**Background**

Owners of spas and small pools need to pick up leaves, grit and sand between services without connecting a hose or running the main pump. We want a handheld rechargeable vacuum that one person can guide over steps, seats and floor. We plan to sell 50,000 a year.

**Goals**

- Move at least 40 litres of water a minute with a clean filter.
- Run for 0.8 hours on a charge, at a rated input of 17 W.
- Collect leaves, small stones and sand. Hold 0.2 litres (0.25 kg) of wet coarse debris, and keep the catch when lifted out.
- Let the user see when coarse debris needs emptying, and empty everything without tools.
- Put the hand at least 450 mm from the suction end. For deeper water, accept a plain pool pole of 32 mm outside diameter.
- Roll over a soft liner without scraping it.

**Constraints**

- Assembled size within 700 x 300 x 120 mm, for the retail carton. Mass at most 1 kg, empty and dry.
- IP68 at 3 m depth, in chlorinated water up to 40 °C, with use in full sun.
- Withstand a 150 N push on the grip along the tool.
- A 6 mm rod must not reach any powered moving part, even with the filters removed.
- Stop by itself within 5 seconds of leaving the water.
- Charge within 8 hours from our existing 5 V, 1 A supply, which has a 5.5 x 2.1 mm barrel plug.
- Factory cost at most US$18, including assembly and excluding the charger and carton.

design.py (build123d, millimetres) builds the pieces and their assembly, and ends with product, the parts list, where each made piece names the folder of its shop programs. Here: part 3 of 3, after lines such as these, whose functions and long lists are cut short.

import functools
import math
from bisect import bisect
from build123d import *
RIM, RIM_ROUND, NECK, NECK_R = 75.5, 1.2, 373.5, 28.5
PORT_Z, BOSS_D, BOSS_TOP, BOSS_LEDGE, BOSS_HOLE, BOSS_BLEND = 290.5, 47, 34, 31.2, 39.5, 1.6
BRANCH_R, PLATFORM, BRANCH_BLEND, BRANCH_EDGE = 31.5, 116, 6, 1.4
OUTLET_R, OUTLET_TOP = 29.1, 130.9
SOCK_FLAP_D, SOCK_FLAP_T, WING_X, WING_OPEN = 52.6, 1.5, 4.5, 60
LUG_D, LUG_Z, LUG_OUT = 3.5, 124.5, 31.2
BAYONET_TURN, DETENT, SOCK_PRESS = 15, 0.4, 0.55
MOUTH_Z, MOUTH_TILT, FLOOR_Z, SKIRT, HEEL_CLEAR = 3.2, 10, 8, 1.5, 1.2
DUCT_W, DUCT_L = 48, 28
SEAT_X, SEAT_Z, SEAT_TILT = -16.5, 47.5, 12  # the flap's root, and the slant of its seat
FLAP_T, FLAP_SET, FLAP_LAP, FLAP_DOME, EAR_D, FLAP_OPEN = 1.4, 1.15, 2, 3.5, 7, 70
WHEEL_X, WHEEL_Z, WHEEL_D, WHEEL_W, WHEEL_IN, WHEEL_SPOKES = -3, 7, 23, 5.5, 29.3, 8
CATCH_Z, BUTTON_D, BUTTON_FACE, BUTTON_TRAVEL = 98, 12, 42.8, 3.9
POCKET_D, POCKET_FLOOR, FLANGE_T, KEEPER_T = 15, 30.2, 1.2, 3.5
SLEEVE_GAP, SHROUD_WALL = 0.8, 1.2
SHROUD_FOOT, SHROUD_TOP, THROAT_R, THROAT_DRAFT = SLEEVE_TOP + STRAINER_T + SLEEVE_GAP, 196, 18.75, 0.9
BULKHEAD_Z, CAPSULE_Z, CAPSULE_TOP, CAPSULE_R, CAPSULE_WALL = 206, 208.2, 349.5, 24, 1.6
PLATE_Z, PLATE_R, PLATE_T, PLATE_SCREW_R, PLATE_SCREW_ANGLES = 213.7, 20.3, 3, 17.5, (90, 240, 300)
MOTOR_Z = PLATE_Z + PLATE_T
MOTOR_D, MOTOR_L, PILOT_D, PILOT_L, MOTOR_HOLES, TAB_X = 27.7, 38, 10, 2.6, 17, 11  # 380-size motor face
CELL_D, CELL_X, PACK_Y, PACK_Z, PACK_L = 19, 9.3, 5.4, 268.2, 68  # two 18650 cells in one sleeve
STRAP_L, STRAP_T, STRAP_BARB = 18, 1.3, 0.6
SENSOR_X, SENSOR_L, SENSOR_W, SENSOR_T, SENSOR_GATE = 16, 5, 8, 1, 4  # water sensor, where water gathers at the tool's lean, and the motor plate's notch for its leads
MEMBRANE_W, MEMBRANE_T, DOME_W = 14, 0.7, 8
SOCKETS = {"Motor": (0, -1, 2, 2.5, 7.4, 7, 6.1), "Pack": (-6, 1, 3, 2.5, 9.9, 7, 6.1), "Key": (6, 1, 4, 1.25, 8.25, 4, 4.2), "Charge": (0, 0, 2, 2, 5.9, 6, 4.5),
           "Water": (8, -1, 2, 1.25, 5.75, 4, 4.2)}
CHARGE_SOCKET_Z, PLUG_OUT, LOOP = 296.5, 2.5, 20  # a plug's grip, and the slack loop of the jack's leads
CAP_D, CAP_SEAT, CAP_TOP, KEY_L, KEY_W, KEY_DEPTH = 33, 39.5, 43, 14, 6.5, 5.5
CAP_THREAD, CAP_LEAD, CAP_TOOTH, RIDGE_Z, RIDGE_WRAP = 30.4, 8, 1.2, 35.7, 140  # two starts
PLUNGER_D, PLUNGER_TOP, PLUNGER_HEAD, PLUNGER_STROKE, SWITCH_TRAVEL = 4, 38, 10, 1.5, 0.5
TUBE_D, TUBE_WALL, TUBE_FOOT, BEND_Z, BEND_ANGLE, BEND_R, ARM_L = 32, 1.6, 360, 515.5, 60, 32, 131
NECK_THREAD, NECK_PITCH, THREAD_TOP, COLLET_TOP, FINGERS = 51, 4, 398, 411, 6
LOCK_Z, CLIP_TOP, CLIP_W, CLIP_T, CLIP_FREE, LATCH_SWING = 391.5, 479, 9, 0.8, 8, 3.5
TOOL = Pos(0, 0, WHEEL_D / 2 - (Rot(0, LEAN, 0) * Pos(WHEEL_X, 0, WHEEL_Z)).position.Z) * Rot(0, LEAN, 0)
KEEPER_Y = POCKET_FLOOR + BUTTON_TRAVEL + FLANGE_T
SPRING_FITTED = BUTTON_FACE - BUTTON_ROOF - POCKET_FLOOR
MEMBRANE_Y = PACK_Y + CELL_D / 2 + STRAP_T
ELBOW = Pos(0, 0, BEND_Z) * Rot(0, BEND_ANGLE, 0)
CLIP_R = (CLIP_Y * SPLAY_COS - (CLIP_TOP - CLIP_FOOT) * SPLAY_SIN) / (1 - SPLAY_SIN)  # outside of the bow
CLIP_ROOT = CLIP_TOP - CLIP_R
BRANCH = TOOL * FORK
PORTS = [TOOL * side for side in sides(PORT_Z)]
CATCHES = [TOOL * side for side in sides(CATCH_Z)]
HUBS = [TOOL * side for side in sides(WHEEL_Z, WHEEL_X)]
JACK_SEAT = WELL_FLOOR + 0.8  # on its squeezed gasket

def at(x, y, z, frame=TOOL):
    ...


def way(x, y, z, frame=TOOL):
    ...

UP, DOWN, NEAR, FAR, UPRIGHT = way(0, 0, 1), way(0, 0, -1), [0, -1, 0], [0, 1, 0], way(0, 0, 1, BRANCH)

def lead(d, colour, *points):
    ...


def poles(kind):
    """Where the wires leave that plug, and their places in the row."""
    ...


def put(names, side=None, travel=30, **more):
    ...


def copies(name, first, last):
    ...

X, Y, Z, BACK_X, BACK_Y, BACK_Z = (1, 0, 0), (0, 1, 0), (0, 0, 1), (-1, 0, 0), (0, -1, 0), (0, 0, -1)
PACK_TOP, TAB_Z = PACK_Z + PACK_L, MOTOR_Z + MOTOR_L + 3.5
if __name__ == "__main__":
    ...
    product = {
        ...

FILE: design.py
        "joins": [
            # All welds are ultrasonic; their energy directors are not drawn
            ["Outlet-1", "Body-1", "weld"], ["Handle socket-1", "Body-1", "weld"],
            ["Sock ring-1", "Bayonet ring-1", "snap"], ["Sock panel-1", "Sock panel-2", "sew"],
            *[[f"{name}-{k}", host, how] for k in (1, 2) for name, host, how in (
                ("Sock panel", "Sock ring-1", "clamp"), ("Rim plug", "Nozzle-1", "snap"), ("Button keeper", "Nozzle sleeve-1", "weld"),
                ("Flap rivet", "Nozzle-1", "snap"), ("Wheel axle", "Nozzle-1", "press"), ("Lip seal", "Bulkhead-1", "press"))],
            ["Brush-1", "Nozzle-1", "press"], ["E-clip-1", "Motor rotor-1", "snap"], ["Strainer-1", "Nozzle sleeve-1", "rests"],
            ["Flap rivet-3", "Outlet-1", "snap"], ["Flap rivet-4", "Outlet-1", "snap"], ["Pack strap-1", "Carrier-1", "snap"],
            ["Heat saddle-1", "Motor-1", "glue"],  # heat-conducting epoxy
            ["Relief valve-1", "Capsule-1", "glue"],  # epoxy, under the rim and round the cartridge
            *[[name, host, "glue"] for name, host in (("Gap pad-1", "Heat saddle-1"), ("Gap pad-2", "Heat saddle-1"), ("Power key-1", "Pack strap-1"),  # self-adhesive
                                                      ("Cell pad-1", "Carrier-1"), ("Cell pad-2", "Carrier-1"), ("Sock gasket-1", "Bayonet ring-1"),
                                                      ("Water sensor-1", "Bulkhead-1"))],
            *[[f"{kind} socket-1", "Control board-1", "solder"] for kind in SOCKETS],
            *[[f"{kind} plug-1", f"{kind} socket-1", "press"] for kind in SOCKETS],  # held by their contacts and a moulded latch
            ["Grip-1", "Handle tube-1", "press"],  # stretched over the tube
            ["End plug-1", "Handle tube-1", "glue"],  # PVC cement
            *[[name, host, how] for name in copies("Handle stud", 1, 4) for host, how in (("Handle spring-1", "stake"), ("Handle tube-1", "snap"))],
        ],
        "joints": [
            {"name": "propeller", "type": "hinge", "on": "frame", "moves": "rotor", "at": at(0, 0, MOTOR_Z), "axis": DOWN},
            {"name": "nozzle", "type": "slide", "on": "frame", "moves": "nozzle", "at": at(0, 0, CATCH_Z), "axis": DOWN, "range": [-SLEEVE_GAP, SHROUD_FOOT - RIM + 10], "comes_out": True,
             "after": {"near button": BUTTON_TRAVEL, "far button": BUTTON_TRAVEL}, "holds_by": ["Release button-1", "Body-1"]},
            *[{"name": f"{side} wheel", "type": "hinge", "on": "nozzle", "moves": f"{side} wheel", "at": at(0, 0, WHEEL_IN, hub), "axis": FAR} for side, hub in zip(("near", "far"), HUBS)],
            *[{"name": f"{side} button", "type": "slide", "on": "nozzle", "moves": f"{side} button", "at": at(0, 0, KEEPER_Y, catch), "axis": way(0, 0, -1, catch), "range": [0, BUTTON_TRAVEL]}
              for side, catch in zip(("near", "far"), CATCHES)],
            {"name": "sock", "type": "turn-slide", "on": "frame", "moves": "sock", "at": at(0, 0, LUG_Z, BRANCH), "axis": UPRIGHT, "range": {"turn": [-BAYONET_TURN, 0], "slide": [-SOCK_PRESS, 20]},
             "after": {"sock.slide": -SOCK_PRESS, "sock.turn": -BAYONET_TURN}, "comes_out": True, "holds_by": ["Sock gasket-1", "Outlet-1"]},
            {"name": "charge cap", "type": "screw", "on": "frame", "moves": "cap", "at": at(0, 0, CAP_SEAT, PORTS[0]), "axis": NEAR, "pitch": CAP_LEAD, "range": [0, 450], "comes_out": True,
             "holds_by": ["Cap O-ring-1", "Bezel-1"]},
            # The key's dome springs the plunger back. Its 6 N are twice what 3 m of water put on the boot.
            {"name": "power", "type": "slide", "on": "frame", "moves": "plunger", "at": at(0, 0, PLUNGER_TOP, PORTS[1]), "axis": NEAR, "range": [0, SWITCH_TRAVEL]},
            {"name": "collar", "type": "screw", "on": "frame", "moves": "collar", "at": at(0, 0, THREAD_TOP), "axis": UP, "pitch": NECK_PITCH, "range": [0, 1710], "comes_out": True,
             "holds_by": ["Collar-1", "Handle socket-1"]},
            # The collar's cone squeezes the socket's fingers on the tube, and the lower studs lock it besides.
            {"name": "handle", "type": "slide", "on": "frame", "moves": "handle", "at": at(0, 0, LOCK_Z), "axis": UP, "range": [0, 62], "comes_out": True,
             "after": {"collar": 360, "near latch": LATCH_SWING, "far latch": LATCH_SWING}, "holds_by": ["Handle tube-1", "Handle socket-1"]},
        ],
        "limbs": [
            {"name": "flap", "of": "Flap-1", "box": [[0.3, -DUCT_W, -1], [2 * DUCT_L, DUCT_W, 15]], "at": at(SEAT_X, 0, SEAT_Z + FLAP_T / 2), "axis": NEAR, "range": [0, FLAP_OPEN]},
            *[{"name": f"{side} wing", "of": "Sock flap-1", "box": [[min(s * WING_X, s * SOCK_FLAP_D), -SOCK_FLAP_D, -1], [max(s * WING_X, s * SOCK_FLAP_D), SOCK_FLAP_D, 3]],
               "at": at(s * WING_X, 0, PLATFORM + SOCK_FLAP_T / 2, BRANCH), "axis": [0, -s, 0], "range": [0, WING_OPEN]} for side, s in (("front", -1), ("back", 1))],
            *[{"name": f"{side} latch", "of": "Handle spring-1", "box": [[-CLIP_W, min(s * 5, s * 25), TUBE_FOOT], [CLIP_W, max(s * 5, s * 25), CLIP_ROOT]],
               "at": at(0, s * (CLIP_R - CLIP_T / 2), CLIP_ROOT), "axis": way(-s, 0, 0), "range": [0, LATCH_SWING], "with": [f"Handle stud-{k}", f"Handle stud-{k + 2}"]}
              for side, s, k in (("near", -1, 1), ("far", 1, 2))],
        ],
        "bends": [["Sock gasket-1", "Outlet-1"]],
        "stops": [
            *[{"joint": f"{side} button", "at": end, "between": [f"Release button-{k}", stop]} for k, side in ((1, "near"), (2, "far"))
              for end, stop in ((0, f"Button keeper-{k}"), (BUTTON_TRAVEL, "Nozzle sleeve-1"))],
            {"joint": "nozzle", "at": -SLEEVE_GAP, "between": ["Strainer-1", "Pump shroud-1"]},
            {"joint": "handle", "at": 0, "between": ["Handle tube-1", "Handle socket-1"]},
        ],
        "springs": [{"copy": f"Catch spring-{k + 1}", "from": ["nozzle", at(0, 0, POCKET_FLOOR, CATCHES[k])], "to": [f"{side} button", at(0, 0, POCKET_FLOOR + SPRING_FITTED, CATCHES[k])]}
                    for k, side in enumerate(("near", "far"))],
        # Direct drive: 9.5 mN m/A gives 18 mN m at 2.3 A and 6000 rpm; the controller limits the current to 3 A.
        "drives": [{"joint": "propeller", "by": ["Motor-1", "Motor rotor-1"], "rated": 0.018, "peak": 0.025, "speed": 36000, "brake": False}],
        "tools": [{"on": "Nozzle-1", "at": at(0, 0, MOUTH_Z), "payload_kg": 0.25}],  # wet leaves and grit in the cup
        "rolls": {"along": [1, 0, 0], "wheels": [["near wheel", "Wheel-1"], ["far wheel", "Wheel-2"]]},
        # Rails
        #   VBAT 7.4 V, 3 A: pack, three leads with its thermistor, to BT1 and the 3 A fuse; it leaves the board on the motor's leads only.
        #   VUSB 5 V, 1 A: charge jack, two leads, to J3 and the step-up charger U1, which gives 8.4 V at 0.5 A.
        #   5 V, 20 mA: regulator U3, for the controller U2, which sleeps until the key is pressed.
        # Loads and inputs
        #   Motor: MOSFET Q1 with flyback diode and shunt, two 22 AWG leads from J2.
        #   Power key and its lamps: four leads from J4, each live one behind a resistor (10 mA at most). One push starts the motor, the next stops it.
        #   The controller also stops it, until the key is pressed anew: out of the water (under 1 A for 3 s: 12 mV on the shunt in air, 69 mV in water),
        #   on a stall, with the pack's thermistor over 55 C, with the pack flat, and on charge.
        #   Water sensor: two leads from J5. Wet, it holds Q1 and U1 off through a transistor, even while the controller sleeps.
        #   It also wakes the controller, which stores the alarm and holds both off until service, even if the sensor falls dry.
        "cables": [
            *[lead(1.5, colour, ((2 * k * TAB_X, -1.5, TAB_Z), BACK_Y), (end, Z)) for (end, k), colour in zip(poles("Motor"), ("red", "black"))],
            *[lead(d, colour, ((2.5 * k, PACK_Y + 3, PACK_TOP), Z), ((2.5 * k, PACK_Y + 2.8, PACK_TOP + 2.5), Z), ((2.5 * k - 3, -3, PACK_TOP + 9.5), (-0.3, -1, 0)), (end, BACK_Z))
              for (end, k), colour, d in zip(poles("Pack"), ("white", "black", "red"), (1, 1.5, 1.5))],
            # The jack's leads have a loop, so that they are plugged in through the port while the bezel is still outside.
            *[lead(1.1, colour, (end, BACK_Y), ((end[0] + 2.8, end[1] - 3.4 + 1.2 * k, CHARGE_SOCKET_Z - 1.4 + 1.2 * k), (1, 0, -0.6)), ((7 + 0.8 * k, -18.8, PORT_Z + 1.6 + 1.6 * k), Y),
                   ((7.4 + 1.4 * k, -15, PORT_Z + 7), Z), ((7.4 + 1.4 * k, -15, PORT_Z + LOOP - 7), Z), ((0, -15, PORT_Z + LOOP + 1.4 * k), BACK_X),
                   ((-7.4 - 1.4 * k, -15, PORT_Z + LOOP - 7), BACK_Z), ((-7.4 - 1.4 * k, -15, PORT_Z + 4), BACK_Z), ((-3.6, -14.8, PORT_Z - 1.6 * k), X), ((0, 13 - JACK_SEAT, PORT_Z - 3 * k), BACK_Y))
              for (end, k), colour in zip(poles("Charge"), ("black", "red"))],
            *[lead(0.8, colour, (end, Z), ((end[0], 1.5, PACK_TOP + 9.5), Y), ((5.2 + 1.1 * k, MEMBRANE_Y, PACK_TOP + 1), BACK_Z), ((1.25 * k, MEMBRANE_Y + 0.45, PORT_Z + STRAP_L), BACK_Z),
                   ((1.25 * k, MEMBRANE_Y + 0.45, PORT_Z + MEMBRANE_W / 2), BACK_Z))
              for (end, k), colour in zip(poles("Key"), ("white", "red", "green", "black"))],
            # The water sensor's leads run under the motor plate, through its notch and up the near side of the motor.
            *[lead(0.8, colour, ((SENSOR_X + 1.5 * k, -SENSOR_W / 2, CAPSULE_Z + 0.6), BACK_Y), ((8 + k, -8 - k, CAPSULE_Z + 0.8), (-0.7, -0.7, 0)),
                   ((3 + k, -12.5 - 0.5 * k, CAPSULE_Z + 1.2), (-0.4, -0.9, 0)), ((1.2 * k, -18.2, PLATE_Z + PLATE_T / 2), Z), ((5 + 1.2 * k, -16.5, MOTOR_Z + 28), Z), (end, Z))
              for (end, k), colour in zip(poles("Water"), ("white", "black"))],
        ],
        "order": [
            {"group": "motor unit", "steps": [
                put("Motor plate-1"), put(["Motor-1", "Motor rotor-1"], UP, 40), put(copies("Wave washer", 1, 2), DOWN), put(copies("Motor screw", 1, 2), DOWN),
                put("Heat saddle-1", FAR), put("Gap pad-1", way(1, 0.4, 0)), put("Gap pad-2", way(-1, 0.4, 0)), put("Carrier-1", UP, 45), put(copies("Small screw", 1, 2), DOWN)]},
            {"group": "board", "steps": [put("Control board-1"), put([f"{kind} socket-1" for kind in SOCKETS], NEAR, 10)]},
            {"group": "key", "steps": [put("Pack strap-1"), put(["Power key-1", "Key dome-1"], FAR)]},
            {"group": "capsule", "steps": [put("Capsule-1"), put("Relief valve-1", UP)]},
            # The shaft passes the lips in a greased fitting sleeve. The closed drive is leak-tested and run through its two ports before it goes into the body.
            {"group": "drive", "steps": [
                put("Bulkhead-1"), put("Lip seal-1", UP), put("Lip seal-2", UP), put("Bulkhead seal-1", UP),
                put("Bulkhead O-ring-1", UP), put("Bulkhead O-ring-2", UP), put("Water sensor-1", UP), put("@motor unit", UP, 45), put(copies("Small screw", 3, 5), UP, 130),
                put(copies("Cell pad", 1, 2), FAR), put("Battery pack-1", FAR), put("@key", FAR), put("@board", NEAR), put(copies("Board screw", 1, 2), NEAR),
                put("Motor plug-1", DOWN, 8), put("Water plug-1", DOWN, 8), put("Key plug-1", UP, 12), put("Pack plug-1", UP, 12),
                put("Deflector-1", DOWN), put("Propeller-1", DOWN), put("E-clip-1", way(-1, 0, 0), 8), put("@capsule", UP, 140), put(copies("Tapping screw", 1, 4), DOWN),
                put("Pump shroud-1", DOWN), put(copies("Tapping screw", 5, 6), DOWN, 100), put("Shroud seal-1", DOWN)]},
            {"group": "outlet", "steps": [put("Outlet-1"), put("Sock flap-1", UPRIGHT), put(copies("Flap rivet", 3, 4), UPRIGHT)]},
            {"group": "charge port", "steps": [put("Bezel-1"), put("Jack gasket-1", NEAR), put("Charge jack-1", NEAR), put("Panel nut-1", FAR), put("Port O-ring-1", FAR)]},
            {"group": "switch port", "steps": [put("Bezel-2"), put("Port O-ring-2", NEAR)]},
            {"group": "cap", "steps": [put("Charge cap-1"), put("Cap O-ring-1", FAR)]},
            {"group": "nozzle", "steps": [
                put("Nozzle-1"), put("Flap-1", UP, 50), put(copies("Flap rivet", 1, 2), UP, 50), put("Brush-1", DOWN), put("Nozzle sleeve-1", UP),
                *[put(f"{name}-{k}", side) for k, side in ((1, NEAR), (2, FAR)) for name in ("Rim plug", "Wheel", "Wheel axle", "Catch spring", "Release button", "Button keeper")],
                put("Strainer-1", UP)]},
            {"group": "bag", "steps": [put("Sock panel-1"), put("Sock panel-2", [-1, 0, 0])]},
            {"group": "sock", "steps": [put("Bayonet ring-1"), put("Sock gasket-1", [0, 0, -1]), put("@bag", UPRIGHT), put("Sock ring-1", UPRIGHT, 115)]},
            {"group": "latch", "steps": [put("Handle spring-1"), put(["Handle stud-1", "Handle stud-3"], NEAR, 10), put(["Handle stud-2", "Handle stud-4"], FAR, 10)]},
            {"group": "handle", "steps": [
                put("@latch"), put("Handle tube-1", UP, 130),  # over the pinched legs
                put("Grip-1", way(0, 0, 1, TOOL * ELBOW), 115), put("End plug-1", way(0, 0, 1, TOOL * ELBOW))]},
            {"group": "wand", "steps": [
                put("Body-1"), put("@outlet", UPRIGHT), put("Handle socket-1", UP), put("@drive", DOWN, 290), put(copies("Tapping screw", 7, 8), UP, 65),
                put("Charge plug-1", NEAR), put("@charge port", NEAR), put(copies("Small screw", 6, 7), NEAR), put("@cap", NEAR, 14, lead=CAP_LEAD, at=at(0, 0, 0, PORTS[0])),
                put("@switch port", FAR), put(copies("Small screw", 8, 9), FAR), put("Switch plunger-1", FAR), put("Switch boot-1", FAR),
                put("Switch ring-1", FAR, 14, lead=CAP_LEAD, at=at(0, 0, 0, PORTS[1]))]},
            put("@nozzle"), put("@wand", UP, 50, aside={"Release button-1": [0, BUTTON_TRAVEL, 0], "Release button-2": [0, -BUTTON_TRAVEL, 0]}),
            put("@sock", UPRIGHT, turn={"at": at(0, 0, LUG_Z, BRANCH), "axis": UPRIGHT, "angle": -BAYONET_TURN}),
            put("Collar-1", UP, 40, lead=NECK_PITCH, at=at(0, 0, THREAD_TOP)), put("@handle", UP, 62),  # with its upper studs pinched
        ],
        "show": [
            {"move": {"power": SWITCH_TRAVEL}, "seconds": 0.2},
            {"move": {"power": 0, "propeller": 720, "flap": FLAP_OPEN, "front wing": WING_OPEN, "back wing": WING_OPEN}, "seconds": 0.8},
            {"move": {"propeller": 2880, "roll": -150}, "seconds": 1.6, "steady": True},
            {"move": {"power": SWITCH_TRAVEL, "propeller": 5040, "roll": 0}, "seconds": 1.6, "steady": True},
            {"move": {"power": 0, "propeller": 5400, "flap": 0, "front wing": 0, "back wing": 0}, "seconds": 0.6},
            {"move": {"sock.slide": -SOCK_PRESS}, "seconds": 0.1},
            {"move": {"sock.turn": -BAYONET_TURN}, "seconds": 0.4},
            {"move": {"sock.slide": 20}, "seconds": 0.6},
        ],
        "stands": False,
        "spec": {"grams": 700, "volts": 7.4, "watts": 17, "ip": 68, "run_hours": 0.8,
                 # Leaves and stones have a way into the cup; from there on only what passes the strainer.
                 "flows": [{"of": "water", "bar": 0.05, "in": at(0, 0, FLOOR_Z + 4), "out": at(0, 0, CATCH_Z), "open": {"flap": FLAP_OPEN}, "shut": {"flap": 0}, "bore": 8},
                           {"of": "water", "bar": 0.05, "in": at(0, 0, SHROUD_FOOT + 15), "out": at(0, 0, OUTLET_TOP, BRANCH), "open": {"front wing": WING_OPEN, "back wing": WING_OPEN},
                            "shut": {"front wing": 0, "back wing": 0}, "bore": 4}],
                 "loads": [{"on": "Grip-1", "newtons": 150, "way": DOWN}, {"in": "Capsule-1", "bar": 0.3}]},  # the leak test; 3 m of water press as hard from outside
    }
